**Folding six-rotor camera drone, 850 mm**

**Who and why**
- Aerial film crews of one or two people, who drive to a site, fly a camera for a few minutes and pack up.

**Goals**
- 850 mm between opposite rotor axes.
- 3 kg of camera and gimbal for 10 minutes on one pack, at no more than 1,100 W in hover.
- Up to 6 kg with battery, without camera.
- Packs into a case of 550 x 500 x 500 mm, with propellers and battery off.
- Arms and antennas set up by hand; a hex key is allowed for the propellers.
- 280 mm of height for the camera under its rails on the ground.
- In flight, nothing but the camera hangs more than 80 mm below the body's underside, within 10 s of the command.

**Loads**
- Landings at 3 g with the camera, with 40 N sideways on one side's ground contact.
- 15 N m bending any arm down at its root.
- A 25 N knock on an antenna.
- The battery plug is pushed and pulled with up to 100 N.
- Outdoors, in dry weather.

**Must fit**
- Pack: 22.2 V, 10 Ah, 165 x 58 x 66 mm, 1.35 kg, XT90 plug.
- Gimbals that clamp two 10 mm rails, 60 mm apart.
- Two satellite receivers with compasses, 52 mm across and 17 high, at least 80 mm above the pack.

**Making and cost**
- 150 a year, by a small machining shop.
- No money for moulds or dies. The shop stocks no carbon sheet for its router.
- Build cost: 2,600 USD, without pack and camera.

---

**What hover asks**

I allow 3.70 kg for the aircraft. With the 1.35 kg pack and 3 kg of camera, that is 8.05 kg, or 79 N: 13.2 N a rotor.

A 381 mm (15 inch) propeller sweeps 0.114 m². Ideal hover power is 13.2 N x √(13.2 / (2 x 1.225 x 0.114)) = 90 W a rotor, 542 W in all. If blades, motors and controllers together reach 50%, the pack gives 1,085 W, or 49 A. Using 85% of 10 Ah, it lasts 10.4 minutes. Power goes with 1/diameter, so 14 inch propellers would ask about 1,160 W and miss the limit. Neighbouring rotors are 425 mm apart, which leaves 44 mm between tips.

Each bought 400 rpm/V outrunner gives 25 N at full throttle and 0.45 N m steadily. Hover asks about 145 W at the shaft at an estimated 4,800 rpm, so 0.29 N m.

**Choices that shape the aircraft**

| Question | Taken | Rejected | Why |
|---|---|---|---|
| Way the arms fold | down | flat, round the body | From pivot to pod end is 294 mm. Folded square to its own line, an arm ends 333 mm from the centre: 666 mm across, too wide for the case. Folded further, it runs into the next hinge, 156 mm away. |
| Arm lock | wedge | plain pin in a hole | A plain pin in the same place would sit 16 mm from the pivot, and the rotor sits 269 out, so 0.1 mm of play would become 1.7 mm at the rotor. |
| Legs | retracting | fixed | A fixed leg that leaves 280 mm for the camera hangs far more than 80 mm below the body. |
| Leg drive | screw and nut | servo on the leg's pivot | A servo's gears would have to hold the landing. |
| Centre plates | phenolic laminate | carbon sheet | Carbon is stiffer, but dearer and not stocked. |

**Six hinges without play**

The pivots lie at radius 156. Folded arms hang with their pods about 75 mm off the floor, so the packed aircraft stands on its skids. The two sideways arms stop at 83.3°, resting on the legs.

Thrust presses each sleeve's shoulder against the bracket's cheeks: 25 N x 269 mm = 6.7 N m on a solid stop. The other way, 15 N m puts 15 / 0.00675 = 2,220 N on the lock pin. The pin has ground flats and wedges on a 5° ramp, which presses the ramp with 76 MPa and the cheeks' slots with 99; 6061 yields at about 275. Its 3.3 mm of spare travel takes up 3.3 x tan 5° = 0.29 mm of tolerance and wear. Red knobs draw it back against a spring; on unfolding it snaps in.

Arm tubes are 25 x 23 carbon. A 16 x 14 tube would save 58 g over six arms, but has a quarter of the stiffness.

**Legs out of the shot**

Each leg is 317 mm long, splayed 10.5°, and swings out by 75°. Raised, its lowest point is 68 mm under the bottom plate.

A 310 rpm gear motor turns an M5 screw, which moves a brass barrel nut at 4.1 mm/s; the 30.9 mm stroke takes 7.5 s. Its 0.03 N m gives 2π x 0.03 x 0.29 / 0.0008 = 68 N at the nut. The leg asks about 20 N.

A landing puts 120 N up and 40 N sideways on a leg: 120 x 0.058 + 40 x 0.324 = 19.9 N m. With the leg down, the nut has run out of the trunnion's fork onto a land parallel to the screw. It passes 19.9 / 0.0195 = 1,020 N straight into the housing's cheeks, and none along the screw.

**Centre and antennas**

Two 3 mm plates stand 37 mm apart, joined by the six hinge brackets and six posts, so that both work under a landing. The camera rails hang under them on rubber bushes.

The antenna masts put the receivers 94 mm above the strapped pack. A 25 N knock bends the 5 mm rod with 25 x 142 = 3,550 N mm, or 290 MPa. That is more than 6061 bears, so the rod is 7075. A threaded collar locks each mast's fold.

**Pieces, materials, processes**

With no moulds, every metal fitting comes from bar or block.

| Pieces | Material | Process and what it asks |
|---|---|---|
| Plates, controller tray | phenolic laminate | routed; flat outlines, through holes |
| Arm, leg, skid and rail tubes | carbon | bought cut; bonded into their fittings, but the rails are held in rubber bushes |
| Brackets, motor mounts, retract housings, mast feet, rail hangers | 6061 | milled; inside corners rounded for the cutter |
| Hinge sleeves, pod caps, tees, motor carriers | 6061 | turned, then milled |
| Posts, knobs, collars, antenna seats, propeller caps | 6061 | turned |
| Trunnions | 7075 | milled; each 3.85 mm ear carries 510 N |
| Mast knuckles, rods | 7075 | turned and milled; sawn |
| Pivot and lock pins | stainless 420 | turned, hardened, ground; the lock pins also milled |
| Lead screws; nuts | stainless 303; brass | turned |
| Plug holder | PA12 | printed; pockets and pegs in one piece |
| Battery pad | EPDM | cut from sheet |
| Latch springs | stainless 304 | coiled |
| Skid sleeves | foam | cut from tube |
| Distribution board | FR4 | etched |

Motors, propellers, controllers, gear motors, bearings, avionics and connectors are bought.

**Power and wires**

The XT90 plug is the only main switch. The flight controller reads a current sensor and holds the rotors together to the plug's 90 A. That still lifts about (90/49)^⅔ = 1.5 times the loaded weight. A round board feeds each arm through its own 30 A fuse; the fuses aren't in the model yet.

Two power leads and a signal lead cross each hinge through a grommet at pivot height. Folding draws in 8 mm of power lead; a bow inside the centre gives 11. Each speed controller sits in its pod's cap, under the propeller's wash.

The flight controller stands on four soft dampers: 55 g on 2 N/mm rings at 30 Hz, well under the rotors' 80 Hz. The radio aerial hangs under the bottom plate, clear of the board's copper and the battery.

**Assembly and service**

Arms are finished first, with wires threaded and caps shut, then screwed to the bottom plate. Posts, legs, rails, board and avionics follow, and the top plate closes the centre. The power inlet slides into a notch in its edge, so the plate can lift off over it later. A pod opens with two screws, and its phase wires are long enough for the cap to hang clear. Once the top plate is off, an arm and its bracket come off with three screws and their connectors; on the two sideways arms, the leg unit has to come off first, as its lead screw covers one of the three.

**Check against the brief**

| Target | Verdict |
|---|---|
| 850 mm | met |
| 3 kg for 10 minutes | 10.4 estimated on the guessed 50%; to be tested |
| 1,100 W | 1,085 estimated, without the raised skids' drag; to be tested, with little in hand; a miss would call for 16 inch propellers |
| 6 kg | met on the allowance, 5.05 kg |
| Case | met: about 490 over the folded antennas, 420 along the skids, 435 high |
| Set-up by hand | met; the propellers need a key |
| 280 mm under the rails | met, 329 under their hangers |
| 80 mm, 10 s | met, 68 mm; 7.5 s calculated, to be tested |
| 3 g landing, 40 N sideways | pressure where the round nut meets its flat lands and the cheeks' straight slots, and bending of nut and trunnion ears, still to be worked out, plate bending to be tested |
| 15 N m on an arm | latch bears 99 MPa of 275, pivot 2,220 / (2 x 3 x 5) = 74; plates to be tested |
| 25 N on an antenna | rod holds, 290 MPa of 7075's 480; top plate to be tested |
| 100 N on the plug | holder sized for it, 23 MPa of printed PA12's 45; the top plate's edge to be tested |
| Dry weather | met; vented pods, no seals |
| Pack, rails, receivers | met; receivers 94 mm above the pack |
| 150 a year, no moulds | met |
| 2,600 USD | not costed, quotes to be added up before release; served by laminate plates, bought tube, one tube size for arms and legs, and one pivot pin for both |

Weak spots that stay open:
- One pack without a main fuse, since a blown fuse would drop the aircraft. A short ahead of the board could burn it; the buyer has yet to be asked.
- The retracts have no position sensor; the controller judges the end of travel by current and time. A switch must be added where the nut reaches its land.
- Raised skids lie in the wash of the two side rotors. Their drag must be added to the hover power and the retract's 20 N.

design.py (build123d, millimetres) builds the pieces and their assembly, and ends with product, the parts list, where each made piece names the folder of its shop programs. Its other words: bodies: what moves as one, the first standing still; joins: how the copies of a body hold; joints: a tree, each at 0 in the pose drawn; stops: copies that meet at the end of a range; couples: gears, screws, belts and cables; followers: pushed along until they touch; springs: their two ends; cables: drawn only; order: each copy with the way it comes from, and how far; show: about six seconds of the product at work; carries: the load of its use; yearly: how many are made in a year; spec: the ratings, loads, sizes and flows of such a product; drives: what moves each axis; tools: tool points with their payload; balances: it walks, flies, swims or balances. Part 1 of 3:

FILE: design.py
"""Folding six-rotor camera drone, 850 mm, with retracting legs."""

from math import acos, atan2, cos, degrees, hypot, pi, radians, sin, tan

from build123d import *


# ---- Airframe
DIAGONAL = 850
ROTOR_R = DIAGONAL / 2
ARMS = [0, 60, 120, 180, 240, 300]
SIDES = [0, 180]  # right, left
BLADES = [92, 150, 30, 95, 152, 23]
EDGE, FINE_EDGE = 0.5, 0.3  # lead-in chamfers
MILL_R, FINE_R = 3.3, 1.7  # inside corners of milled outlines

# ---- Threads: pitch and clearance hole
PITCH = {1.6: 0.35, 2: 0.4, 2.5: 0.45, 3: 0.5, 5: 0.8, 8: 1.25}
CLEAR = {1.6: 1.8, 2.5: 2.7, 3: 3.4}

TUBE_D, TUBE_WALL = 25, 1
CARBON_DENSITY = 1.55
SOCKET_D, SOCKET_BORE = 29.2, 25.1  # takes a bonded 25 x 23 tube
SOCKET_TAP, PIN_HOLE = 2, 2.2  # an M2 screw, one diameter deep in the socket's wall, pins the tube, which is drilled in the bonding jig

# ---- Centre; heights are from the arms' axis
DECK_TOP, DECK_LOW = 15, -22
TOP_T, BOTTOM_T = 3, 3  # both plates bend under a landing, which the hinge brackets pass from one to the other
LOBE_R, LOBE_HALF, WAIST, PLATE_CORNER = 145, 28, 9, 4
CABLE_HOLE_D, CABLE_HOLE_X, CABLE_HOLE_Y = 16, 76, 55
POST_D, POST_TAP = 5.5, 6.5
POSTS = [(x, y) for x in (108, -108) for y in (61, -61)] + [(51, 0), (-51, 0)]
LEAD_HOLE_X, LEAD_HOLE_Y = 54, 26  # the retract leads go down through grommets here

# ---- Arm hinge; x is from the pivot, z from the arm's axis
PIVOT_R, PIVOT_Z, PIVOT_D = 156, -7.5, 5
FOLD, SIDE_FOLD = 90, 83.3  # the sideways arms come to rest on the legs
FORK_OUT, FORK_IN = 15, 11.5  # half widths over and between the cheeks
EAR_OUT, EAR_IN = 11.35, 7.5
CHEEK_END, CHEEK_ROUND = 8, 10
WALL_FRONT, WALL_BACK = -16, -23
FLANGE_FRONT, FLANGE_HALF, FLANGE_T, FLANGE_CORNER = -11.5, 26, 4, 3
TAIL_X, TAIL_W, FLANGE_ROOT = -34, 9, 6
BRACKET_SCREWS = [(-16.5, 21), (-16.5, -21), (TAIL_X, 0)]
WIRE_HOLE_D, WIRE_HOLE_Z, GROMMET_BORE, GROMMET_LIP_D, GROMMET_LIP_T, GROMMET_SQUEEZE = 12, PIVOT_Z, 10, 14, 1, 0.6
JIG_D, JIG_X, JIG_Z = 2.5, 2.5, 8  # cross hole for the jig pin that keeps the hinge straight while it is put together
PLAY = 0.04  # comes off each running pin
# The lock pin is a wedge with two flats: the upper one bears in the cheeks' slots, the lower one on the tongue's ramp
LOCK_X, LOCK_Z, LOCK_D, LOCK_TRAVEL = -8, 6.5, 5.9, 4.6
SLOT_W, SLOT_CORNER, LOCK_FLAT, RAMP = 5, 1.5, 2.25, 5
LOCK_TOP = (SLOT_W - PLAY) / 2
LOCK_RESERVE = 5  # the pin goes in at the slot's outer end, clear of the free spring; 3.3 of this is wedge, for 0.29 of tolerance and wear
SLOT_ENDS = (LOCK_X - LOCK_TRAVEL - LOCK_D / 2, LOCK_X + LOCK_RESERVE + LOCK_D / 2)
LOCK_HALF, LOCK_STUD, LOCK_RELIEF, LOCK_NECK = 15.15, 4.5, 1.1, 2.3
NOTCH_W, NOTCH_FLOOR = 6, 2.4  # the spring's seat in the lock pin
SPRING_D, SPRING_WIRE, SPRING_COILS, SPRING_FITTED = 5.5, 0.7, 9, 14  # 10.5 N shut, 20 N drawn back
SPRING_FREE, SPRING_POCKET = SPRING_FITTED + LOCK_RESERVE, 5.8
SPRING_FLOOR = LOCK_X - NOTCH_FLOOR - SPRING_FITTED
# A dowel in the lock pin runs through the spring into a rib under the tail, and keeps the pin square when one knob is pushed
GUIDE_D, GUIDE_L, GUIDE_SEAT, GUIDE_BORE, RIB_LOW = 3, 30, 3.03, 3.2, 3
KNOB_D, KNOB_L, KNOB_ROUND, KNOB_TAP = 8.5, 8.5, 2.5, 5.3
PIN_HALF, GROOVE_AT, GROOVE_W, GROOVE_D = 16.8, 15.05, 0.7, 3.2  # for DIN 6799 3.2
SHOULDER = CHEEK_END + 0.03
BLOCK_D, BLOCK_END, CONE_END, SLEEVE_END = 38, 15, 33, 61
SLEEVE_FLOOR, RELIEF_D, RELIEF_FLOOR, THROAT_D = 20, 22, 11, 11
SLEEVE_SCREW = 41
CAM_R, RISER_X, TONGUE_TOP, BRIDGE_LOW, WINDOW_X, WINDOW_W = 15.5, -1, 14, 10.5, 4, 17
LEDGE_Z = LOCK_Z - LOCK_FLAT / cos(radians(RAMP))

# ---- Motor pod; x is from the rotor's axis, z from the arm's
POD_D, POD_TOP, POD_SEAM, POD_LOW = 50, -2, -6, -23
MOUNT_END, MOUNT_FLOOR, MOUNT_BACK, MOUNT_SCREW = -55, -29, -25.5, -44
KEEL_START, KEEL_DROP, KEEL_D = -47, 4.5, 28.6
SPIGOT_D, SPIGOT_BORE, SPIGOT_LOW, CEILING = 46.8, 41, -13, -5.5
DUCT_HALF, DUCT_D, DUCT_Z, DUCT_L = 9, 9, -7.5, 10  # wire way from the tube into the cap
LINER_D, LINER_BORE, LINER_L = 8.9, 8, 9  # sleeving in the wire way and in the phase wires' hole
PHASE_HOLE_D, PHASE_HOLE_R, PHASE_ANGLE, SHAFT_HOLE_D = DUCT_D, 15, 90, 10
CAP_WALL, CAP_ROUND, CAP_SCREW_Z, CAP_SCREWS = 1.5, 2.5, -9.5, (140, 220)
CAP_NOTCH, CAP_NOTCH_LOW = 21, -13.2
VENT_W, VENT_L, VENT_Y = 4, 18, 15.5
ARM_TUBE_START = PIVOT_R + SLEEVE_FLOOR
ARM_TUBE_L = ROTOR_R + MOUNT_FLOOR - ARM_TUBE_START
ESC_L, ESC_W, ESC_H = 30, 22, 6
BULLET_D, BULLET_L, BULLET_PITCH, BULLET_X, BULLET_Y = 4.2, 10, 4.5, -8, -6  # the controller's three sockets for 3.5 bullet plugs

# ---- Outrunner 4114; z is from its foot: four M3 on a 25 circle, propeller screws on a 12 circle
MOTOR_D, MOTOR_H, MOTOR_PCD, PROP_PCD, SHAFT_D = 47, 33, 25, 12, 4
BASE_D, BASE_T, TOWER_D, TOWER_H = 44, 4.5, 15, 27
SKIRT_LOW, SKIRT_TOP, SEAT_D, SPOKES, SPOKE_W = 7, 28, 20, 6, 4.5
STATOR_D, STACK_LOW, STACK_H, SLOTS, POLES = 41, 10, 14, 18, 24
RACE_D, RACE_W, RACES = 11, 4, (2, 23)

# ---- Propeller 15 x 5.5: radius, leading edge, trailing edge, thickness, blade angle
PROP_D, HUB_D, HUB_T = 381, 18, 5
BLADE = [(3, 7.5, -7.5, 4.2, 0), (11, 7.8, -7.8, 4.2, 2), (20, 8.8, -9, 4, 8), (32, 11, -13, 3.6, 17), (48, 14, -18, 3.1, 21), (66, 15.5, -20, 2.8, 19),
         (90, 15, -18.5, 2.5, 14), (115, 13.5, -16, 2.1, 11), (140, 12, -13, 1.8, 9), (162, 10, -10.5, 1.5, 8),
         (178, 7.5, -8.5, 1.3, 7), (186, 5, -7, 1.1, 7), (PROP_D / 2, 1, -5, 0.8, 7)]
PROP_CAP_D, PROP_CAP_T, PROP_CAP_BORE = 20, 2.5, 4.1

# ---- Legs; x and z are from the leg's pivot
LEG_X, LEG_DROP, LEG_L, SPLAY, RETRACT = 116, 52, 317, 10.5, 75
TRUNNION_SHOULDER, TRUNNION_FLOOR, TRUNNION_END, TRUNNION_SCREW, TRUNNION_SCREW_ANGLE = -8.03, -11, -35, -20, 45
TEE_TOP, TEE_FLOOR, TEE_TAPER, TEE_SCREW = 33, 12, -3, 22
TEE_R, TEE_HALF, TEE_SPOT_D = 9.5, 12, 21  # round the skid, 3 inside the foam, so that only the foam meets the ground
LEG_TUBE_L = LEG_L + TRUNNION_FLOOR - TEE_FLOOR
SKID_D, SKID_BORE, SKID_L = 16, 16.1, 420
FOAM_D, FOAM_BORE, FOAM_L = 25, 15, 75  # stretched onto the skid
FOAM_STARTS = [15, SKID_L / 2 - FOAM_L, -15 - FOAM_L, -SKID_L / 2]
ARM_Z = FOAM_D / 2 + LEG_L * cos(radians(SPLAY)) + LEG_DROP

# ---- Retract: gear motor, lead screw and a barrel nut that drives the trunnion's forks
# With the leg down, the nut runs on out of the forks onto a land parallel to the screw: landing loads go through the nut into the cheeks, not along the screw
SCREW_Z, LEVER_DOWN, LEVER_L, LEVER_HALF, FORK_W, FORK_ROOT, EAR_HALF, EAR_KNEE = 17, 42, 24, 6.5, 8.5, 16.5, 5.5, 6
FORK_LEAN = 90 - LEVER_DOWN - SPLAY
NUT_X, NUT_D, NUT_HALF, NUT_OVERRUN = 19.5, 8, 14.8, 0.5
LEVER_UP = radians(RETRACT - LEVER_DOWN)
NUT_TRAVEL = NUT_X + (SCREW_Z * sin(LEVER_UP) + (FORK_W - NUT_D) / 2 + PLAY) / cos(LEVER_UP)
LAND_Z, LAND_END, LAND_T, LAND_ROUND = SCREW_Z - NUT_D / 2, 22.5, 4, 2
HOUSING_TOP = LEG_DROP + DECK_LOW - BOTTOM_T
HOUSING_BACK, HOUSING_FACE, HOUSING_LOW, HOUSING_HEEL, HOUSING_ROUND = -38, -19, 5, -10, 9
NOSE_X, NOSE_LOW, NOSE_ROUND = 27, 10, 7
WING_HALF, WING_T, WING_FRONT = 22.5, 5, 20
HOUSING_SCREWS = [(x, y) for x in (8, -33) for y in (18.5, -18.5)]
BEARING_BORE, BEARING_D, BEARING_W, BEARING_X, LIP_D = 8, 16, 5, -20.5, 13.5  # 688
LEAD_D, LEAD_TIP, LEAD_ROOT, COLLAR_X, COLLAR_D, HUB_END = 5, 24.5, -16.5, -18.5, 10, -35.5
HUB_GROOVE_D, HUB_GROOVE_W, HUB_CLIP_T = 6, 0.75, 0.7  # for DIN 6799 6
HUB_BORE, SET_SCREW_X, SET_SCREW_L = 6.8, -32.5, 3
LEAD_RELIEF_D, KEY_HOLE_D = 3.9, 4
CARRIER_D, CARRIER_T, CARRIER_WEB, CARRIER_BORE, CARRIER_HALF, CARRIER_SCREW_Y, CARRIER_TAP = 30, 2.5, 1.5, 13.5, 9.5, 11.5, 7
N20_W, N20_H, N20_GEARS, N20_CAN, N20_APART = 12, 10, 9, 15, 9  # N20 gear motor, two M1.6 in its face
N20_SHAFT, N20_FLAT, N20_SHAFT_L, N20_BOSS, N20_BOSS_H = 3, 2.5, 10, 4, 0.8
N20_COVER = 0.2
N20_X = HOUSING_BACK - CARRIER_T

# ---- Antenna masts; z is from the top plate
MAST_X, MAST_AZIMUTHS, MAST_FOLD = 109, (45, 135), 90
FOOT_T, FOOT_REACH, FOOT_W, FOOT_WEB, FOOT_HUB_D, FOOT_HUB_H = 2.5, 15.5, 6, 8, 13, 7.5
STEM_D, MAST_PIVOT_Z, STEM_OVER, MAST_SLOT, DOWEL_D, DOWEL_L = 10, 12, 5, 4.1, 2.5, 8
STEM_FRONT, STEM_ROUND, DOWEL_TIGHT, DOWEL_FREE = 5.1, 6, 2.47, 2.53
KNUCKLE_D, KNUCKLE_TOP, KNUCKLE_W, KNUCKLE_T, KNUCKLE_GAP = 8, 32, 6, 4, 0.1
MAST_SLOT_FLOOR = MAST_PIVOT_Z - KNUCKLE_W / 2 - KNUCKLE_GAP
LOCK_COLLAR_D, LOCK_COLLAR_TOP, LOCK_COLLAR_TAPER, LOCK_COLLAR_TIP, SKIRT_DEPTH, COLLAR_LIFT = 14, 28, 19, 10.5, 10, 11.5
ROD_D, ROD_BORE, ROD_L, ROD_SOCKET = 5, 5.1, 140, 10  # 25 N at the antenna loads the rod to 0.6 of yield
ROD_START = KNUCKLE_TOP - ROD_SOCKET
DISH_D, DISH_T, DISH_BOSS, DISH_H = 20, 2, 8, 14
ANTENNA_Z = ROD_START + ROD_L - ROD_SOCKET + DISH_H
ANTENNA_D, ANTENNA_H, ANTENNA_FOOT = 52, 17, 30
MAST_CABLE_D, TAPE_LOW, TAPE_TOP, TAPE_T = 3, 60, 115, 0.5

# ---- Battery and plugs; z is from the top plate
PACK_L, PACK_W, PACK_H, PACK_Y, PACK_ROUND, WRAP_T = 165, 58, 66, 5, 5, 0.6
PAD_W, PAD_L, PAD_T, PAD_CORNER = 52, 150, 3, 5  # non-slip pad under the pack
STRAP_W, STRAP_T, STRAP_X, STRAPS_Y, STRAP_SLOT = 20, 1.5, 38, (-33, 46), 4
LAP_X, LAP_LOW = -5, 25  # the hook-and-loop lap, 65 long, runs from the top down the left side
XT_W, XT_T, XT_L, XT_POLES = 21, 10, 21, 11  # XT90
SHRINK_D, SHRINK_L = 7, 16  # sleeves over the plug's solder joints
INLET_Y, INLET_LOW, INLET_H = -133, -7, 28
EARS_W, EARS_L, EARS_T, EARS_APART, EARS_HOLE = 40, 12, 2.5, 32, 3.2  # the inlet's flange, under the top plate
HOLDER_SCREW_X, HOLDER_SCREW_Y, HOLDER_T, HOLDER_GRIP, HOLDER_BOSS, HOLDER_WALL, HOLDER_GAP = 27, -128, 7, 4, 10, 2, 0.3
NUT_FLATS = 5  # M2.5

# ---- Inside the centre; z is from the bottom plate's upper face
BOARD_D, BOARD_T, SPACER_H = 92, 2, 8
STACK = [(x, y) for x in (36, -36) for y in (21, -21)]
PAD_R, PAD_Y, MAIN_PAD_X, MAIN_PAD_Y, AUX_PAD_X, AUX_PAD_Y, AUX_PITCH = 39, 5.5, 6, -34.5, 6.5, 39, 4
MAIN_HOLE, ROTOR_HOLE, AUX_HOLE, STACK_HOLE = 4.4, 2.5, 1.15, 3.2
# Four hollow silicone balls of 0.5 N/mm carry 55 g at 30 Hz, and pass a sixth of the rotors' 81 Hz in hover
DAMPER_D, DAMPER_H, DAMPER_NECK, DAMPER_LIP, DAMPER_LIP_T, DAMPER_WALL = 10, 8, 6, 7.5, 1.5, 0.8
DAMPERS = [(x, y) for x in (26, -26) for y in (17, -17)]
TRAY_W, TRAY_L, TRAY_T, TRAY_CORNER = 64, 46, 2, 6
FC_W, FC_L, FC_H = 40, 54, 13
TRAY_Z = SPACER_H + BOARD_T + DAMPER_H
FC_Z = TRAY_Z + TRAY_T
MODULE_W, MODULE_L, MODULE_H, MODULE_X, MODULE_Y = 26, 36, 10, 17, 92
ARM_PLUG_R, ARM_PLUG_W, ARM_PLUG_T, ARM_PLUG_L, ARM_PLUG_POLES = 68, 15.6, 8.2, 16, 7.2  # XT60
RECEIVER_AT, LAMP_Y, LAMP_W = (78, -48), -122, 8
SENSOR_X, SENSOR_Y, SENSOR_W, SENSOR_L, SENSOR_H, SENSOR_BORE, SENSOR_Z = -12, -85, 20, 12, 24, 9, 15
CLIP_R, CLIP_Y, CLIP_W, CLIP_T, CLIP_Z = 73, 16, 10, 1, 2.5
CLIP_SIDES = [-1, -1, 1, 1, -1, 1]  # of each arm's plug
MAIN_WIRE, PACK_WIRE, ARM_WIRE, PHASE_WIRE, SIGNAL_WIRE = 6.5, 5.5, 3.5, 2.2, 1.6  # 8, 10, 14 and 18 AWG silicone leads, and a signal lead

RAIL_D, RAIL_L, RAIL_X, RAIL_DROP = 10, 190, 30, 13
HANGER_Y, HANGER_T, HANGER_W, HANGER_FOOT, HANGER_RING, HANGER_SCREW_X, BUSH_D = 48, 7, 36, 5, 19, 14, 14
BUSH_LIP_D, BUSH_LIP_T, BUSH_SQUEEZE = 18, 2, 0.3
RAIL_COLLAR_D, RAIL_COLLAR_L, RAIL_COLLAR_BORE = 17, 5, 10.1  # two collars stop the rail both ways, and shut each bush's flange in against its hanger
RAIL_COLLAR_Y = HANGER_Y - HANGER_T / 2 - BUSH_LIP_T - RAIL_COLLAR_L / 2

AERIAL_AT, AERIAL_FOOT_W, AERIAL_FOOT_L, AERIAL_FOOT_H = (80, 65), 14, 22, 8
DIPOLE_D, DIPOLE_L, DIPOLE_Y, DIPOLE_LEAN, COAX_D = 4, 62, 3, 45, 1.13

UP = (Align.CENTER, Align.CENTER, Align.MIN)
DOWN = (Align.CENTER, Align.CENTER, Align.MAX)


def polar(radius, angle, aside=0):
    a = radians(angle)
    return radius * cos(a) - aside * sin(a), radius * sin(a) + aside * cos(a)


def near(vertices, *points):
    """The sketch's corners at these points."""
    return [v for v in vertices if any(abs(v.X - x) + abs(v.Y - y) < 0.01 for x, y in points)]


def half_section(points, plane=Plane.XZ):
    with BuildSketch(plane) as section:
        Polygon(*points, align=None)
    return section.sketch


def drill_point(d):
    return d / 2 / tan(radians(59))


def blind_hole(d, depth):
    """What a drill takes out, from z = 0 downward."""
    with BuildPart() as hole:
        revolve(half_section([(0, 0), (0, -depth - drill_point(d)), (d / 2, -depth), (d / 2, 0)]), Axis.Z)
    return hole.part


def lead_in(d, size=FINE_EDGE):
    """The chamfer at the mouth of a hole that goes down from z = 0."""
    with BuildPart() as mouth:
        Cone(d / 2, d / 2 + size, size, align=DOWN)
    return mouth.part


def cross_bore(d, half, size=FINE_EDGE):
    """A hole along y between two faces, with a lead-in at each."""
    r = d / 2
    with BuildPart() as bore:
        revolve(half_section([(0, -half), (r + size, -half), (r, size - half), (r, half - size), (r + size, half), (0, half)], Plane.XY), Axis.Y)
    return bore.part


def tap_drill_depth(d, depth):
    return depth + 2 * PITCH[d]


def tapped_hole(d, depth):
    with BuildPart() as hole:
        add(blind_hole(d - PITCH[d], tap_drill_depth(d, depth)))
        Cylinder(d / 2, depth, align=DOWN)
    return hole.part


# ======== Centre

BRACKET_HOLES = [polar(PIVOT_R + x, a, y) for a in ARMS for x, y in BRACKET_SCREWS]
FOOT_HOLES = [(side * MAST_X + x, y) for side in (1, -1) for x, y in (polar(FOOT_REACH, a) for a in (45, 135, 225, 315))]
HOLDER_HOLES = [(side * HOLDER_SCREW_X, HOLDER_SCREW_Y) for side in (1, -1)]
RETRACT_HOLES = [polar(LEG_X + x, a, y) for a in SIDES for x, y in HOUSING_SCREWS]
HANGERS = [(x, y) for x in (RAIL_X, -RAIL_X) for y in (HANGER_Y, -HANGER_Y)]
HANGER_HOLES = [(x + side * HANGER_SCREW_X, y) for x, y in HANGERS for side in (1, -1)]


def plate_outline():
    """Six lobes; the front and rear edges are straight, the four others hollowed."""
    with BuildSketch() as outline:
        with BuildLine():
            for a in ARMS:
                start, end = polar(LOBE_R, a, LOBE_HALF), polar(LOBE_R, a + 60, -LOBE_HALF)
                Line(polar(LOBE_R, a, -LOBE_HALF), start)
                if a % 180 == 60:
                    Line(start, end)
                else:
                    SagittaArc(start, end, WAIST)
        make_face()
        fillet(outline.vertices(), PLATE_CORNER)
    return outline.sketch


def make_top_plate():
    with BuildPart() as plate:
        with BuildSketch():
            add(plate_outline())
            with Locations(*BRACKET_HOLES, *POSTS, *FOOT_HOLES, *HOLDER_HOLES):
                Circle(CLEAR[2.5] / 2, mode=Mode.SUBTRACT)
            with GridLocations(2 * CABLE_HOLE_X, 2 * CABLE_HOLE_Y, 2, 2):
                Circle(CABLE_HOLE_D / 2, mode=Mode.SUBTRACT)
            with Locations(*[(side * STRAP_X, y) for side in (1, -1) for y in STRAPS_Y]):
                SlotOverall(STRAP_W + STRAP_SLOT + 1, STRAP_SLOT, rotation=90, mode=Mode.SUBTRACT)
            with Locations((0, INLET_Y - XT_T / 2)):  # notch for the power inlet
                RectangleRounded(XT_W + 2, 2 * XT_T + 2, 2, mode=Mode.SUBTRACT)
        extrude(amount=TOP_T)
    return plate.part


def make_bottom_plate():
    with BuildPart() as plate:
        with BuildSketch():
            add(plate_outline())
            with Locations(*BRACKET_HOLES, *POSTS):
                Circle(CLEAR[2.5] / 2, mode=Mode.SUBTRACT)
            with Locations(*RETRACT_HOLES, *HANGER_HOLES, *STACK):
                Circle(CLEAR[3] / 2, mode=Mode.SUBTRACT)
            with Locations((LEAD_HOLE_X, LEAD_HOLE_Y), (-LEAD_HOLE_X, LEAD_HOLE_Y)):
                Circle(WIRE_HOLE_D / 2, mode=Mode.SUBTRACT)
        extrude(amount=BOTTOM_T)
    return plate.part


def make_post():
    with BuildPart() as post:
        Cylinder(POST_D / 2, DECK_TOP - DECK_LOW, align=UP)
        chamfer(post.edges().filter_by(GeomType.CIRCLE), 0.3)
        with Locations(Pos(0, 0, DECK_TOP - DECK_LOW), Rot(180, 0, 0)):
            add(tapped_hole(2.5, POST_TAP), mode=Mode.SUBTRACT)
    return post.part


def make_board():
    with BuildPart() as board:
        with BuildSketch():
            Circle(BOARD_D / 2)
            with Locations(*STACK):
                Circle(STACK_HOLE / 2, mode=Mode.SUBTRACT)
            with Locations(*DAMPERS):
                Circle(DAMPER_NECK / 2, mode=Mode.SUBTRACT)
            with Locations((MAIN_PAD_X, MAIN_PAD_Y), (-MAIN_PAD_X, MAIN_PAD_Y)):
                Circle(MAIN_HOLE / 2, mode=Mode.SUBTRACT)
            with Locations(*[polar(PAD_R, a, side * PAD_Y) for a in ARMS for side in (1, -1)]):
                Circle(ROTOR_HOLE / 2, mode=Mode.SUBTRACT)
            with Locations((AUX_PAD_X, AUX_PAD_Y), (-AUX_PAD_X, AUX_PAD_Y)):
                with GridLocations(AUX_PITCH, 0, 2, 1):
                    Circle(AUX_HOLE / 2, mode=Mode.SUBTRACT)
        extrude(amount=BOARD_T)
    return board.part


def make_tray():
    with BuildPart() as tray:
        with BuildSketch():
            RectangleRounded(TRAY_W, TRAY_L, TRAY_CORNER)
            with Locations(*DAMPERS):
                Circle(DAMPER_NECK / 2, mode=Mode.SUBTRACT)
        extrude(amount=TRAY_T)
    return tray.part


def make_plug_holder():
    """Clamps the inlet's flange against the top plate, whose underside is z = 0; with its two screws out, the plate lifts off over the inlet."""
    screws = [(x, y - INLET_Y) for x, y in HOLDER_HOLES]
    with BuildPart() as holder:
        with BuildSketch():
            with Locations((0, HOLDER_SCREW_Y - INLET_Y)):
                SlotCenterToCenter(2 * HOLDER_SCREW_X, HOLDER_BOSS)
            RectangleRounded(EARS_W + 2 * HOLDER_WALL, EARS_L + 2 * HOLDER_WALL, HOLDER_WALL)
            Rectangle(XT_W + 2 * HOLDER_GAP, XT_T + 2 * HOLDER_GAP, mode=Mode.SUBTRACT)
            with Locations(*screws):
                Circle(CLEAR[2.5] / 2 + 0.1, mode=Mode.SUBTRACT)
        extrude(amount=-HOLDER_T)
        with BuildSketch():  # the flange's pocket, with a peg for each of its holes
            SlotOverall(EARS_W + 2 * HOLDER_GAP, EARS_L + 2 * HOLDER_GAP)
            with GridLocations(EARS_APART, 0, 2, 1):
                Circle(EARS_HOLE / 2 - HOLDER_GAP / 2, mode=Mode.SUBTRACT)
        extrude(amount=-EARS_T, mode=Mode.SUBTRACT)
        with BuildSketch(Plane.XY.offset(-HOLDER_GRIP)):  # seats for the nuts
            with Locations(*screws):
                RegularPolygon(NUT_FLATS / 2 + HOLDER_GAP / 2, 6, major_radius=False)
        extrude(amount=HOLDER_GRIP - HOLDER_T, mode=Mode.SUBTRACT)
    return holder.part


def make_battery_pad():
    with BuildPart() as pad:
        with BuildSketch():
            RectangleRounded(PAD_W, PAD_L, PAD_CORNER)
        extrude(amount=PAD_T)
    return pad.part


def make_rail_hanger():
    """Lies in XY; its foot, y = 0, goes against the bottom plate."""
    with BuildPart() as hanger:
        with BuildSketch() as face:
            Rectangle(HANGER_W, HANGER_FOOT, align=(Align.CENTER, Align.MAX))
            Rectangle(HANGER_RING, RAIL_DROP, align=(Align.CENTER, Align.MAX))
            with Locations((0, -RAIL_DROP)):
                Circle(HANGER_RING / 2)
            fillet(near(face.vertices(), (HANGER_RING / 2, -HANGER_FOOT), (-HANGER_RING / 2, -HANGER_FOOT)), 2.5)
            with Locations((0, -RAIL_DROP)):
                Circle(BUSH_D / 2, mode=Mode.SUBTRACT)
        extrude(amount=HANGER_T)
        chamfer([edge for edge in hanger.edges().filter_by(GeomType.CIRCLE) if abs(edge.radius - BUSH_D / 2) < 0.01], EDGE)
        with BuildSketch(Plane.XZ):
            with Locations((HANGER_SCREW_X, HANGER_T / 2), (-HANGER_SCREW_X, HANGER_T / 2)):
                Circle(3 / 2)
        extrude(amount=HANGER_FOOT, mode=Mode.SUBTRACT)
    return hanger.part


def tube(d, wall, length, holes=()):
    """Along z from 0; a hole is its place along the tube and its angle round it."""
    with BuildPart() as piece:
        with BuildSketch():
            Circle(d / 2)
            Circle(d / 2 - wall, mode=Mode.SUBTRACT)
        extrude(amount=length)
        for z, angle in holes:
            with BuildSketch(Plane((0, 0, z), z_dir=(*polar(1, angle), 0))):
                Circle(PIN_HOLE / 2)
            extrude(amount=d, mode=Mode.SUBTRACT)
    return piece.part


def carbon_tube(d, length, holes=()):
    """Cut to length, with its ends chamfered."""
    with BuildPart() as piece:
        add(tube(d, TUBE_WALL, length, holes))
        chamfer([face.outer_wire().edge() for face in piece.faces().filter_by(Axis.Z)], FINE_EDGE)
    return piece.part


def make_gimbal_rail():
    return carbon_tube(RAIL_D, RAIL_L)


def make_rail_collar():
    with BuildPart() as collar:
        Cylinder(RAIL_COLLAR_D / 2, RAIL_COLLAR_L)
        Hole(RAIL_COLLAR_BORE / 2)
        chamfer(collar.edges().filter_by(GeomType.CIRCLE), FINE_EDGE)
    return collar.part


# ======== Arm hinge

def bracket_plan():
    with BuildSketch() as plan:
        with Locations((WALL_BACK, 0)):
            RectangleRounded(FLANGE_FRONT - WALL_BACK, 2 * FLANGE_HALF, FLANGE_CORNER, align=(Align.MIN, Align.CENTER))
            Rectangle(CHEEK_END - WALL_BACK, 2 * FORK_OUT, align=(Align.MIN, Align.CENTER))
        with Locations(((TAIL_X + WALL_BACK) / 2, 0)):
            SlotCenterToCenter(WALL_BACK - TAIL_X, TAIL_W)
        fillet(near(plan.vertices(), (WALL_BACK, TAIL_W / 2), (WALL_BACK, -TAIL_W / 2)), FLANGE_ROOT)
    return plan.sketch


def bracket_side():
    """The cheek's end stops the straight arm, its underside the folded one."""
    under, back = PIVOT_Z - CHEEK_END, TAIL_X - TAIL_W
    with BuildSketch() as side:
        Polygon((back, DECK_LOW), (FLANGE_FRONT, DECK_LOW), (FLANGE_FRONT, under), (CHEEK_END, under), (CHEEK_END, DECK_TOP), (back, DECK_TOP), align=None)
        fillet(near(side.vertices(), (CHEEK_END, under)), CHEEK_ROUND)
        fillet(near(side.vertices(), (FLANGE_FRONT, under)), MILL_R)
        fillet(near(side.vertices(), (CHEEK_END, DECK_TOP)), 2)
        with Locations((WALL_BACK, RIB_LOW)):  # open behind the wall, under the rib
            RectangleRounded(40, RIB_LOW - DECK_LOW - FLANGE_T, MILL_R, align=(Align.MAX, Align.MAX), mode=Mode.SUBTRACT)
    return side.sketch


def lock_slot():
    with BuildSketch() as slot:
        with Locations((sum(SLOT_ENDS) / 2, LOCK_Z)):
            RectangleRounded(SLOT_ENDS[1] - SLOT_ENDS[0], SLOT_W, SLOT_CORNER)
    return slot.sketch


def make_hinge_bracket():
    height = DECK_TOP - DECK_LOW
    with BuildPart() as bracket:
        with BuildSketch(Plane.XY.offset(DECK_LOW)):
            add(bracket_plan())
        extrude(amount=height)
        with BuildSketch(Plane.XZ):
            add(bracket_side())
        extrude(amount=FLANGE_HALF + 1, both=True, mode=Mode.INTERSECT)
        with BuildSketch(Plane.XY.offset(DECK_LOW)):  # between the cheeks, with a lead-in
            Polygon((WALL_FRONT, 0), (CHEEK_END, 0), (CHEEK_END, FORK_IN + EDGE), (CHEEK_END - EDGE, FORK_IN), (WALL_FRONT, FORK_IN), align=None)
            mirror(about=Plane.XZ)
        extrude(amount=height, mode=Mode.SUBTRACT)
        with Locations(*[(0, side * (FORK_OUT + 10), (DECK_TOP + DECK_LOW) / 2) for side in (1, -1)]):  # between the flanges
            Box(80, 20, height - 2 * FLANGE_T, mode=Mode.SUBTRACT)
        with Locations((0, 0, PIVOT_Z)):
            add(cross_bore(PIVOT_D, FORK_OUT), mode=Mode.SUBTRACT)
        with BuildSketch(Plane.XZ):
            with Locations((JIG_X, JIG_Z)):
                Circle(JIG_D / 2)
            add(lock_slot())
        extrude(amount=FORK_OUT, both=True, mode=Mode.SUBTRACT)
        for d, z, floor in ((WIRE_HOLE_D, WIRE_HOLE_Z, WALL_BACK), (SPRING_POCKET, LOCK_Z, SPRING_FLOOR), (GUIDE_BORE, LOCK_Z, TAIL_X - TAIL_W)):
            with BuildSketch(Plane.YZ.offset(WALL_FRONT)):
                with Locations((0, z)):
                    Circle(d / 2)
            extrude(amount=floor - WALL_FRONT, mode=Mode.SUBTRACT)
        with Locations(*[(x, y, LOCK_Z) for x, y in BRACKET_SCREWS]):
            Cylinder(2.5 / 2, DECK_TOP - LOCK_Z, align=UP, mode=Mode.SUBTRACT)
        with Locations(*[(x, y, DECK_LOW) for x, y in BRACKET_SCREWS]):
            Cylinder(2.5 / 2, FLANGE_T, align=UP, mode=Mode.SUBTRACT)
    return bracket.part


def tongue_side():
    """The lock pin rides on the cam while the arm is folded, and wedges on the ramp when it is straight."""
    root, tip = ((x, LEDGE_Z + (x - LOCK_X) * tan(radians(RAMP))) for x in (RISER_X, -CAM_R - 1))
    with BuildSketch() as side:
        Polygon((-CAM_R - 1, -FORK_OUT), (SHOULDER, -FORK_OUT), (SHOULDER, TONGUE_TOP), (RISER_X, TONGUE_TOP), root, tip, align=None)
        fillet(near(side.vertices(), root), FINE_R)
        with BuildSketch(mode=Mode.INTERSECT):
            with Locations((0, PIVOT_Z)):
                Circle(CAM_R)
            with Locations((LOCK_X, 0)):
                Rectangle(30, 60, align=(Align.MIN, Align.CENTER))
    return side.sketch


def make_hinge_sleeve():
    r, bore = SOCKET_D / 2, SOCKET_BORE / 2
    with BuildPart() as sleeve:
        revolve(half_section([(SHOULDER, THROAT_D / 2 + EDGE), (SHOULDER + EDGE, THROAT_D / 2), (RELIEF_FLOOR, THROAT_D / 2), (RELIEF_FLOOR, RELIEF_D / 2), (SLEEVE_FLOOR, RELIEF_D / 2), (SLEEVE_FLOOR, bore),
                              (SLEEVE_END - EDGE, bore), (SLEEVE_END, bore + EDGE), (SLEEVE_END, r - EDGE), (SLEEVE_END - EDGE, r),
                              (CONE_END, r), (BLOCK_END, BLOCK_D / 2), (SHOULDER, BLOCK_D / 2)], Plane.XY), Axis.X)
        Box(200, 2 * FORK_OUT, 2 * FORK_OUT, mode=Mode.INTERSECT)
        with BuildSketch(Plane.XZ):
            add(tongue_side())
        extrude(amount=EAR_OUT, both=True)
        with BuildSketch(Plane.YZ.offset(SHOULDER)):  # the wires pass between the ears, under the bridge
            with Locations((0, BRIDGE_LOW)):
                RectangleRounded(2 * EAR_IN, 40, MILL_R, align=(Align.CENTER, Align.MAX))
        extrude(amount=-40, mode=Mode.SUBTRACT)
        with BuildSketch(Plane.XY.offset(TONGUE_TOP)):  # window behind the bridge
            with Locations((WINDOW_X, 0)):
                RectangleRounded(SHOULDER - WINDOW_X, WINDOW_W, FINE_R, align=(Align.MIN, Align.CENTER))
        extrude(amount=BRIDGE_LOW - TONGUE_TOP - 2, mode=Mode.SUBTRACT)
        chamfer([edge for edge in sleeve.edges().filter_by(GeomType.CIRCLE) if abs(edge.radius - CAM_R) < 0.01 and abs(edge.center().Y) > EAR_IN + 1], EDGE)
        with Locations((0, 0, PIVOT_Z)):
            add(cross_bore(PIVOT_D, EAR_OUT), mode=Mode.SUBTRACT)
        with BuildSketch(Plane.XZ):
            with Locations((JIG_X, JIG_Z)):
                Circle(JIG_D / 2)
        extrude(amount=FORK_OUT, both=True, mode=Mode.SUBTRACT)
        with Locations((SLEEVE_SCREW, 0, 0)):
            Cylinder(SOCKET_TAP / 2, SOCKET_D, align=UP, mode=Mode.SUBTRACT)
    return sleeve.part


def make_pivot_pin():
    with BuildPart() as pin:
        Cylinder((PIVOT_D - PLAY) / 2, 2 * PIN_HALF)
        chamfer(pin.edges().filter_by(GeomType.CIRCLE), 0.3)
        with Locations((0, 0, GROOVE_AT + GROOVE_W / 2), (0, 0, -GROOVE_AT - GROOVE_W / 2)):
            Cylinder(PIVOT_D, GROOVE_W, mode=Mode.SUBTRACT)
            Cylinder(GROOVE_D / 2, GROOVE_W)
    return pin.part


def make_lock_pin():
    """Along z; the wedge flat faces +y and the spring -x. On its lever of 6.75, 15 N m press the flats with 76 and 99 MPa."""
    r, neck, end = LOCK_D / 2, LOCK_HALF + LOCK_RELIEF, LOCK_HALF + LOCK_STUD
    with BuildPart() as pin:
        revolve(half_section([(0, 0), (r, 0), (r, LOCK_HALF), (LOCK_NECK / 2, LOCK_HALF), (LOCK_NECK / 2, neck), (1.5, neck), (1.5, end - 0.4), (1.1, end), (0, end)]), Axis.Z)
        mirror(about=Plane.XY)
        for angle, flat in ((-90, LOCK_TOP), (90 - RAMP, LOCK_FLAT)):
            with Locations(Rot(0, 0, angle) * Pos(flat, 0, 0)):
                Box(LOCK_D, LOCK_D, 2 * end, align=(Align.MIN, Align.CENTER, Align.CENTER), mode=Mode.SUBTRACT)
        with Locations((-NOTCH_FLOOR, 0, 0)):
            Box(LOCK_D, LOCK_D, NOTCH_W, align=(Align.MAX, Align.CENTER, Align.CENTER), mode=Mode.SUBTRACT)
        Cylinder(GUIDE_SEAT / 2, 2 * LOCK_D, rotation=(0, 90, 0), mode=Mode.SUBTRACT)
    return pin.part


def make_release_knob():
    with BuildPart() as knob:
        Cylinder(KNOB_D / 2, KNOB_L, align=UP)
        fillet(knob.edges().sort_by(Axis.Z)[-1], KNOB_ROUND)
        chamfer(knob.edges().sort_by(Axis.Z)[0], 0.3)
        with Locations(Rot(180, 0, 0)):
            add(tapped_hole(3, KNOB_TAP), mode=Mode.SUBTRACT)
    return knob.part


def make_latch_spring():
    return tube(SPRING_D, SPRING_WIRE, SPRING_FITTED)


# ======== Arm and pod

ARM_TUBE_HOLES = [(SLEEVE_SCREW - SLEEVE_FLOOR, 180), (ARM_TUBE_L + MOUNT_SCREW - MOUNT_FLOOR, 180)]
MOTOR_HOLES = [polar(MOTOR_PCD / 2, a) for a in (45, 135, 225, 315)]
PROP_HOLES = [(PROP_PCD / 2, 0), (-PROP_PCD / 2, 0)]


def make_arm_tube():
    return carbon_tube(TUBE_D, ARM_TUBE_L, ARM_TUBE_HOLES)


def mount_plan():
    """The motor plate, joined to the socket's back by a neck."""
    with BuildSketch() as plan:
        Circle(POD_D / 2)
        Rectangle(-MOUNT_BACK, SOCKET_D, align=(Align.MAX, Align.CENTER))
        fillet([v for v in plan.vertices() if MOUNT_BACK + 1 < v.X < 0], MILL_R)
    return plan.sketch


def spigot_plan():
    """The cap's spigot, and the wire duct that joins it to the socket's back."""
    with BuildSketch() as plan:
        Circle(SPIGOT_D / 2)
        Rectangle(-MOUNT_BACK, 2 * DUCT_HALF, align=(Align.MAX, Align.CENTER))
        with Locations((MOUNT_BACK, 0)):
            Rectangle(1, 2 * (DUCT_HALF + FINE_R + 0.3), align=(Align.MAX, Align.CENTER))
        fillet([v for v in plan.vertices() if abs(abs(v.Y) - DUCT_HALF) < 0.01], FINE_R)
    return plan.sketch


def make_motor_mount():
    r, bore = SOCKET_D / 2, SOCKET_BORE / 2
    with BuildPart() as mount:
        revolve(half_section([(MOUNT_END, 0), (MOUNT_BACK, 0), (MOUNT_BACK, r), (MOUNT_END + EDGE, r), (MOUNT_END, r - EDGE)], Plane.XY), Axis.X)
        with BuildSketch(Plane.YZ.offset(KEEL_START)):  # the keel slopes down toward the cap
            Circle(KEEL_D / 2)
        with BuildSketch(Plane.YZ.offset(MOUNT_BACK)):
            with Locations((0, -KEEL_DROP)):
                Circle(KEEL_D / 2)
        loft()
        with BuildSketch(Plane.XY.offset(POD_SEAM)):
            add(mount_plan())
        extrude(amount=POD_TOP - POD_SEAM)
        with BuildSketch(Plane.XY.offset(POD_SEAM)):
            add(spigot_plan())
        extrude(amount=SPIGOT_LOW - POD_SEAM)
        with Locations((0, 0, CEILING)):
            Cylinder(SPIGOT_BORE / 2, 20, align=DOWN, mode=Mode.SUBTRACT)
        revolve(half_section([(MOUNT_END, 0), (MOUNT_FLOOR, 0), (MOUNT_FLOOR, bore), (MOUNT_END + EDGE, bore), (MOUNT_END, bore + EDGE)], Plane.XY), Axis.X, mode=Mode.SUBTRACT)
        with Locations(Location((MOUNT_FLOOR, 0, DUCT_Z), (0, -90, 0))):
            add(blind_hole(DUCT_D, DUCT_L), mode=Mode.SUBTRACT)
        with BuildSketch(Plane.XY.offset(POD_TOP)):
            Circle(SHAFT_HOLE_D / 2)
            with Locations(*MOTOR_HOLES):
                Circle(CLEAR[3] / 2)
            with Locations(polar(PHASE_HOLE_R, PHASE_ANGLE)):
                Circle(PHASE_HOLE_D / 2)
        extrude(amount=CEILING - POD_TOP, mode=Mode.SUBTRACT)
        with Locations((MOUNT_SCREW, 0, 0)):
            Cylinder(SOCKET_TAP / 2, SOCKET_D, align=UP, mode=Mode.SUBTRACT)
        for angle in CAP_SCREWS:
            with BuildSketch(Plane((0, 0, CAP_SCREW_Z), z_dir=(*polar(1, angle), 0))):
                Circle(2.5 / 2)
            extrude(amount=POD_D / 2, mode=Mode.SUBTRACT)
    return mount.part


def make_pod_cap():
    """Its floor's underside is z = 0."""
    height = POD_SEAM - POD_LOW
    with BuildPart() as cap:
        Cylinder(POD_D / 2, height, align=UP)
        fillet(cap.edges().sort_by(Axis.Z)[0], CAP_ROUND)
        chamfer(cap.edges().sort_by(Axis.Z)[-1], EDGE)
        with Locations((0, 0, CAP_WALL)):
            Cylinder(POD_D / 2 - CAP_WALL, height, align=UP, mode=Mode.SUBTRACT)
        chamfer(cap.faces().sort_by(Axis.Z)[-1].inner_wires()[0].edges(), 0.3)
        with Locations((-POD_D / 2, 0, CAP_NOTCH_LOW - POD_LOW)):  # notch for the wire duct
            Box(20, CAP_NOTCH, height, align=UP, mode=Mode.SUBTRACT)
        with BuildSketch():
            with Locations((0, VENT_Y), (0, -VENT_Y)):
                SlotOverall(VENT_L, VENT_W)
        extrude(amount=CAP_WALL, mode=Mode.SUBTRACT)
        for angle in CAP_SCREWS:
            with BuildSketch(Plane((0, 0, CAP_SCREW_Z - POD_LOW), z_dir=(*polar(1, angle), 0))):
                Circle(CLEAR[2.5] / 2)
            extrude(amount=POD_D, mode=Mode.SUBTRACT)
    return cap.part


def make_prop_cap():
    with BuildPart() as cap:
        Cylinder(PROP_CAP_D / 2, PROP_CAP_T, align=UP)
        chamfer(cap.edges().sort_by(Axis.Z)[-1], EDGE)
        Hole(PROP_CAP_BORE / 2)
        with Locations(*PROP_HOLES):
            Hole(CLEAR[3] / 2)
    return cap.part


# ======== Legs and retracts

LEG_TUBE_HOLES = [(TEE_SCREW - TEE_FLOOR, 180), (LEG_TUBE_L + TRUNNION_SCREW - TRUNNION_FLOOR, TRUNNION_SCREW_ANGLE)]
SKID_HOLES = [(SKID_L / 2, 180)]


def housing_side():
    """The trunnion's shoulder meets the lower edge with the leg down, and the outer edge with it up; the nose over that holds the nut on its land."""
    down, up = radians(SPLAY), radians(SPLAY + RETRACT)
    corner = polar(CHEEK_END / cos(radians(RETRACT / 2)), SPLAY + RETRACT / 2 - 90)
    heel = (HOUSING_HEEL, (HOUSING_HEEL * sin(down) - CHEEK_END) / cos(down))
    throat = ((CHEEK_END + NOSE_LOW * cos(up)) / sin(up), NOSE_LOW)
    with BuildSketch() as side:
        Polygon((HOUSING_BACK, HOUSING_TOP), (HOUSING_BACK, HOUSING_LOW), (HOUSING_FACE, HOUSING_LOW), heel, corner, throat, (NOSE_X, NOSE_LOW), (NOSE_X, HOUSING_TOP), align=None)
        fillet(near(side.vertices(), corner), HOUSING_ROUND)
        fillet(near(side.vertices(), throat), FINE_R)
        fillet(near(side.vertices(), (NOSE_X, NOSE_LOW)), NOSE_ROUND)
        fillet(near(side.vertices(), (HOUSING_FACE, HOUSING_LOW)), MILL_R + 1)
        fillet(near(side.vertices(), heel), 2)
    return side.sketch


def guide_slot():
    """The nut goes in from the side; the slot's outer end stops it on the land."""
    with BuildSketch() as slot:
        with Locations((NUT_X + NUT_D / 2 - PLAY, SCREW_Z)):
            SlotOverall(NUT_TRAVEL + NUT_OVERRUN + NUT_D, NUT_D, align=(Align.MAX, Align.CENTER))
    return slot.sketch


def wing_plan():
    with BuildSketch() as plan:
        with Locations((HOUSING_BACK, 0)):
            RectangleRounded(WING_FRONT - HOUSING_BACK, 2 * WING_HALF, FLANGE_CORNER, align=(Align.MIN, Align.CENTER))
    return plan.sketch


def make_retract_housing():
    with BuildPart() as housing:
        with BuildSketch(Plane.XZ):
            add(housing_side())
            add(guide_slot(), mode=Mode.SUBTRACT)
        extrude(amount=FORK_OUT, both=True)
        add(cross_bore(PIVOT_D, FORK_OUT), mode=Mode.SUBTRACT)
        with BuildSketch(Plane.XY.offset(HOUSING_TOP)):
            add(wing_plan())
            with Locations(*HOUSING_SCREWS):
                Circle(3 / 2, mode=Mode.SUBTRACT)
        extrude(amount=-WING_T)
        with Locations((HOUSING_FACE, 0, 0)):
            Box(NOSE_X - HOUSING_FACE, 2 * FORK_IN, 2 * HOUSING_TOP, align=(Align.MIN, Align.CENTER, Align.CENTER), mode=Mode.SUBTRACT)
        r = BEARING_D / 2
        with BuildSketch(Plane.XY.offset(SCREW_Z)):
            Polygon((HOUSING_BACK, 0), (HOUSING_FACE, 0), (HOUSING_FACE, LIP_D / 2), (BEARING_X, LIP_D / 2), (BEARING_X, r), (HOUSING_BACK + EDGE, r), (HOUSING_BACK, r + EDGE), align=None)
        revolve(axis=Axis((0, 0, SCREW_Z), (1, 0, 0)), mode=Mode.SUBTRACT)
        with Locations(*[Location((HOUSING_BACK, side * CARRIER_SCREW_Y, SCREW_Z), (0, -90, 0)) for side in (1, -1)]):
            add(tapped_hole(2.5, CARRIER_TAP), mode=Mode.SUBTRACT)
    return housing.part


CARRIER_REACH = BEARING_X - BEARING_W - N20_X


def make_motor_carrier():
    """The gear motor seats on z = 0; the spigot reaches the bearing's outer ring."""
    r = (BEARING_D - PLAY) / 2
    with BuildPart() as carrier:
        revolve(half_section([(N20_BOSS / 2 + 0.1, 0), (CARRIER_D / 2, 0), (CARRIER_D / 2, CARRIER_T), (r, CARRIER_T), (r, CARRIER_REACH - 0.3), (r - 0.3, CARRIER_REACH),
                              (CARRIER_BORE / 2, CARRIER_REACH), (CARRIER_BORE / 2, CARRIER_WEB), (N20_BOSS / 2 + 0.1, CARRIER_WEB)]), Axis.Z)
        Box(2 * CARRIER_HALF, 60, 60, mode=Mode.INTERSECT)
        with Locations((0, CARRIER_SCREW_Y), (0, -CARRIER_SCREW_Y)):
            Hole(CLEAR[2.5] / 2)
        with Locations((0, N20_APART / 2), (0, -N20_APART / 2)):
            Hole(CLEAR[1.6] / 2)
        with BuildSketch(Plane.YZ):  # the key reaches the set screw here
            with Locations((0, SET_SCREW_X - N20_X)):
                Circle(KEY_HOLE_D / 2)
        extrude(amount=BEARING_D, mode=Mode.SUBTRACT)
    return carrier.part


def make_lead_screw():
    """Along z, in the retract's x."""
    r, groove = BEARING_BORE / 2, BEARING_X - BEARING_W
    with BuildPart() as screw:
        revolve(half_section([(0, HUB_END), (r - 0.3, HUB_END), (r, HUB_END + 0.3), (r, groove - HUB_GROOVE_W), (HUB_GROOVE_D / 2, groove - HUB_GROOVE_W), (HUB_GROOVE_D / 2, groove),
                              (r, groove), (r, BEARING_X), (COLLAR_D / 2, BEARING_X), (COLLAR_D / 2, COLLAR_X), (LEAD_RELIEF_D / 2, COLLAR_X), (LEAD_RELIEF_D / 2, LEAD_ROOT),
                              (LEAD_D / 2, LEAD_ROOT), (LEAD_D / 2, LEAD_TIP - EDGE), (LEAD_D / 2 - EDGE, LEAD_TIP), (0, LEAD_TIP)]), Axis.Z)
        with Locations(Location((0, 0, HUB_END), (180, 0, 0))):
            add(blind_hole(N20_SHAFT, HUB_BORE), mode=Mode.SUBTRACT)
        with BuildSketch(Plane.YZ):
            with Locations((0, SET_SCREW_X)):
                Circle(2 / 2)
        extrude(amount=BEARING_BORE, mode=Mode.SUBTRACT)
    return screw.part


def make_lead_nut():
    with BuildPart() as nut:
        Cylinder(NUT_D / 2 - PLAY, 2 * NUT_HALF)
        chamfer(nut.edges().filter_by(GeomType.CIRCLE), FINE_EDGE)
        Cylinder(LEAD_D / 2, 2 * NUT_D, rotation=(0, 90, 0), mode=Mode.SUBTRACT)
    return nut.part


def fork_slot():
    with BuildSketch() as slot:
        with Locations(polar(FORK_ROOT + LEVER_L / 2, FORK_LEAN)):
            SlotCenterToCenter(LEVER_L, FORK_W, rotation=FORK_LEAN)
    return slot.sketch


EAR_TIP, EAR_BACK = polar(LEVER_L, FORK_LEAN, LEVER_HALF), (-EAR_HALF, EAR_KNEE)


def trunnion_ear():
    """In the leg's own upright. The fork leans outward: its long prong lifts the leg, and its short one ends in the land."""
    lean = radians(LEVER_DOWN)
    land_start, land_end, land_under = (polar(x, -SPLAY, z) for x, z in (((FORK_W / 2 + LAND_Z * sin(lean)) / cos(lean), LAND_Z), (LAND_END, LAND_Z), (LAND_END, LAND_Z - LAND_T)))
    armpit, foot = (EAR_HALF, -2), EAR_HALF + MILL_R + 0.1
    with BuildSketch() as ear:
        Polygon((-foot, TRUNNION_FLOOR), (foot, TRUNNION_FLOOR), (foot, TRUNNION_SHOULDER), (EAR_HALF, TRUNNION_SHOULDER), armpit, land_under, land_end, land_start,
                polar(LEVER_L, FORK_LEAN), EAR_TIP, EAR_BACK, (-EAR_HALF, TRUNNION_SHOULDER), (-foot, TRUNNION_SHOULDER), align=None)
        add(fork_slot(), mode=Mode.SUBTRACT)
        fillet(near(ear.vertices(), (EAR_HALF, TRUNNION_SHOULDER), (-EAR_HALF, TRUNNION_SHOULDER), armpit, land_under), MILL_R)
        fillet(near(ear.vertices(), land_start), LAND_ROUND)
        fillet(near(ear.vertices(), land_end), LAND_ROUND / 2)
    return ear.sketch

def make_trunnion():
    r, bore = SOCKET_D / 2, SOCKET_BORE / 2
    with BuildPart() as trunnion:
        revolve(half_section([(0, TRUNNION_FLOOR), (bore, TRUNNION_FLOOR), (bore, TRUNNION_END + EDGE), (bore + EDGE, TRUNNION_END), (r - EDGE, TRUNNION_END),
                              (r, TRUNNION_END + EDGE), (r, TRUNNION_SHOULDER), (0, TRUNNION_SHOULDER)]), Axis.Z)
        with BuildSketch(Plane.XZ.offset(EAR_IN), Plane.XZ.offset(-EAR_OUT)):
            add(trunnion_ear())
        extrude(amount=EAR_OUT - EAR_IN)
        back = (Vector(*EAR_TIP) + Vector(*EAR_BACK)) / 2  # this edge leads in between the cheeks
        chamfer([trunnion.edges().sort_by_distance((back.X, side * EAR_OUT, back.Y))[0] for side in (1, -1)], EDGE)
        add(cross_bore(PIVOT_D, EAR_OUT), mode=Mode.SUBTRACT)
        with BuildSketch(Plane((0, 0, TRUNNION_SCREW), z_dir=(*polar(1, TRUNNION_SCREW_ANGLE), 0))):
            Circle(SOCKET_TAP / 2)
        extrude(amount=SOCKET_D, mode=Mode.SUBTRACT)
    return trunnion.part


def make_leg_tube():
    return carbon_tube(TUBE_D, LEG_TUBE_L, LEG_TUBE_HOLES)


def tee_front():
    """The flanks run from the socket onto the round under the skid."""
    r = SOCKET_D / 2 + EDGE
    touch = polar(TEE_R, degrees(atan2(TEE_TAPER, r) - acos(TEE_R / hypot(r, TEE_TAPER))))
    with BuildSketch() as front:
        Circle(TEE_R)
        Polygon((-touch[0], touch[1]), touch, (r, TEE_TAPER), (r, TEE_TOP), (-r, TEE_TOP), (-r, TEE_TAPER), align=None)
    return front.sketch


def make_tee():
    """The skid passes along y through the origin; the screw finds its middle, and the glue goes in at the screw's hole."""
    r, bore = SOCKET_D / 2, SOCKET_BORE / 2
    with BuildPart() as tee:
        revolve(half_section([(0, -TEE_R - 1), (r, -TEE_R - 1), (r, TEE_TOP - EDGE), (r - EDGE, TEE_TOP), (bore + EDGE, TEE_TOP),
                              (bore, TEE_TOP - EDGE), (bore, TEE_FLOOR), (0, TEE_FLOOR)]), Axis.Z)
        with BuildSketch(Plane.XZ):
            add(tee_front())
        extrude(amount=SOCKET_D, both=True, mode=Mode.INTERSECT)
        with BuildSketch(Plane.XZ.offset(TEE_HALF), Plane.XZ.offset(-TEE_HALF - r)):  # spot faces
            Circle(TEE_SPOT_D / 2)
        extrude(amount=r, mode=Mode.SUBTRACT)
        add(cross_bore(SKID_BORE, TEE_HALF, EDGE), mode=Mode.SUBTRACT)
        with BuildSketch(Plane.YZ):
            with Locations((0, 0), (0, TEE_SCREW)):
                Circle(SOCKET_TAP / 2)
        extrude(amount=-SOCKET_D, mode=Mode.SUBTRACT)
    return tee.part


def make_skid_tube():
    return carbon_tube(SKID_D, SKID_L, SKID_HOLES)


def make_skid_sleeve():
    return tube(FOAM_D, (FOAM_D - FOAM_BORE) / 2, FOAM_L)


# ======== Antenna masts

def foot_plan():
    with BuildSketch() as plan:
        SlotCenterToCenter(2 * FOOT_REACH, FOOT_W)
        SlotCenterToCenter(2 * FOOT_REACH, FOOT_W, rotation=90)
        fillet([v for v in plan.vertices() if abs(v.X) + abs(v.Y) < FOOT_W + 0.1], FOOT_WEB)
    return plan.sketch


def stem_side():
    """The mast folds toward +x, over the rounded corner."""
    top = MAST_PIVOT_Z + STEM_OVER
    with BuildSketch() as side:
        Polygon((-STEM_D, 0), (STEM_FRONT, 0), (STEM_FRONT, top), (-STEM_D, top), align=None)
        fillet(near(side.vertices(), (STEM_FRONT, top)), STEM_ROUND)
    return side.sketch


def make_mast_foot():
    top, half = MAST_PIVOT_Z + STEM_OVER, MAST_SLOT / 2
    with BuildPart() as foot:
        Cylinder((STEM_D - 2 * PLAY) / 2, top, align=UP)
        with BuildSketch(Plane.XZ):
            add(stem_side())
        extrude(amount=STEM_D, both=True, mode=Mode.INTERSECT)
        with BuildSketch(Plane.YZ):  # the fork, with a lead-in
            Polygon((0, MAST_SLOT_FLOOR), (half, MAST_SLOT_FLOOR), (half, top - FINE_EDGE), (half + FINE_EDGE, top), (0, top), align=None)
            mirror(about=Plane.YZ)
        extrude(amount=STEM_D, both=True, mode=Mode.SUBTRACT)
        with Locations((0, 0, MAST_PIVOT_Z)):
            Cylinder(DOWEL_TIGHT / 2, 2 * STEM_D, rotation=(90, 0, 0), mode=Mode.SUBTRACT)
        Cylinder(FOOT_HUB_D / 2, FOOT_HUB_H, align=UP)
        with BuildSketch():
            add(foot_plan())
            with PolarLocations(FOOT_REACH, 4):
                Circle(CLEAR[2.5] / 2, mode=Mode.SUBTRACT)
        extrude(amount=FOOT_T)
    return foot.part


KNUCKLE_SHOULDER = STEM_OVER + KNUCKLE_GAP
KNUCKLE_L = KNUCKLE_TOP - MAST_PIVOT_Z


def make_mast_knuckle():
    """Its pivot is the origin; M8 outside."""
    with BuildPart() as knuckle:
        with Locations((0, 0, KNUCKLE_SHOULDER)):
            Cylinder(KNUCKLE_D / 2, KNUCKLE_L - KNUCKLE_SHOULDER, align=UP)
        chamfer(knuckle.edges().sort_by(Axis.Z)[-1], 0.8)
        with BuildSketch(Plane.XZ):
            Circle(KNUCKLE_W / 2)
            Rectangle(KNUCKLE_W, KNUCKLE_SHOULDER, align=(Align.CENTER, Align.MIN))
            Circle(DOWEL_FREE / 2, mode=Mode.SUBTRACT)
        extrude(amount=KNUCKLE_T / 2, both=True)
        with Locations((0, 0, KNUCKLE_L)):
            add(blind_hole(ROD_BORE, ROD_SOCKET), mode=Mode.SUBTRACT)
            add(lead_in(ROD_BORE), mode=Mode.SUBTRACT)
    return knuckle.part


def make_mast_collar():
    """Screws down the knuckle until its skirt covers the fork and seats on the foot."""
    r, height = LOCK_COLLAR_D / 2, LOCK_COLLAR_TOP - FOOT_HUB_H
    with BuildPart() as collar:
        revolve(half_section([(STEM_D / 2 + 0.3, 0), (r - 0.3, 0), (r, 0.3), (r, LOCK_COLLAR_TAPER - FOOT_HUB_H), (LOCK_COLLAR_TIP / 2, height), (KNUCKLE_D / 2, height),
                              (KNUCKLE_D / 2, SKIRT_DEPTH), (STEM_D / 2, SKIRT_DEPTH), (STEM_D / 2, 0.3)]), Axis.Z)
    return collar.part


def make_mast_rod():
    with BuildPart() as rod:
        Cylinder(ROD_D / 2, ROD_L, align=UP)
    return rod.part


def make_antenna_seat():
    with BuildPart() as seat:
        revolve(half_section([(0, 0), (DISH_BOSS / 2 - EDGE, 0), (DISH_BOSS / 2, EDGE), (DISH_BOSS / 2, DISH_H - DISH_T), (DISH_D / 2, DISH_H - DISH_T), (DISH_D / 2, DISH_H), (0, DISH_H)]), Axis.Z)
        with Locations(Rot(180, 0, 0)):
            add(blind_hole(ROD_BORE, ROD_SOCKET), mode=Mode.SUBTRACT)
            add(lead_in(ROD_BORE), mode=Mode.SUBTRACT)
    return seat.part


# ======== Bought units

def make_motor_base():
    with BuildPart() as base:
        with BuildSketch():
            Circle(BASE_D / 2)
            with PolarLocations(PHASE_HOLE_R, 4, PHASE_ANGLE):
                Circle(PHASE_HOLE_D / 2, mode=Mode.SUBTRACT)
            with Locations(*MOTOR_HOLES):
                Circle(3 / 2, mode=Mode.SUBTRACT)
        extrude(amount=BASE_T)
        Cylinder(TOWER_D / 2, TOWER_H, align=UP)
        Hole(RACE_D / 2 - 1)
        Cylinder(RACE_D / 2, RACES[0] + RACE_W, align=UP, mode=Mode.SUBTRACT)
        with Locations((0, 0, RACES[1])):
            Cylinder(RACE_D / 2, RACE_W, align=UP, mode=Mode.SUBTRACT)
    return base.part


def make_motor_bearing():
    return tube(RACE_D, (RACE_D - SHAFT_D) / 2 - 0.02, RACE_W)


COIL_R, COIL_L, COIL_W, COIL_OVER = 16, 6, 4.2, 2


def make_motor_core():
    with BuildPart() as core:
        with BuildSketch(Plane.XY.offset(STACK_LOW)):
            Circle(STATOR_D / 2)
            Circle(COIL_R + COIL_L / 2 + 0.2, mode=Mode.SUBTRACT)
            with PolarLocations(STATOR_D / 2, SLOTS, 180 / SLOTS):
                Rectangle(4, 1.5, mode=Mode.SUBTRACT)
            with PolarLocations(COIL_R - 0.5, SLOTS):
                Rectangle(COIL_L + 2.4, 1.6)
            Circle(COIL_R - COIL_L / 2 - 1)
            Circle(TOWER_D / 2, mode=Mode.SUBTRACT)
        extrude(amount=STACK_H)
    return core.part
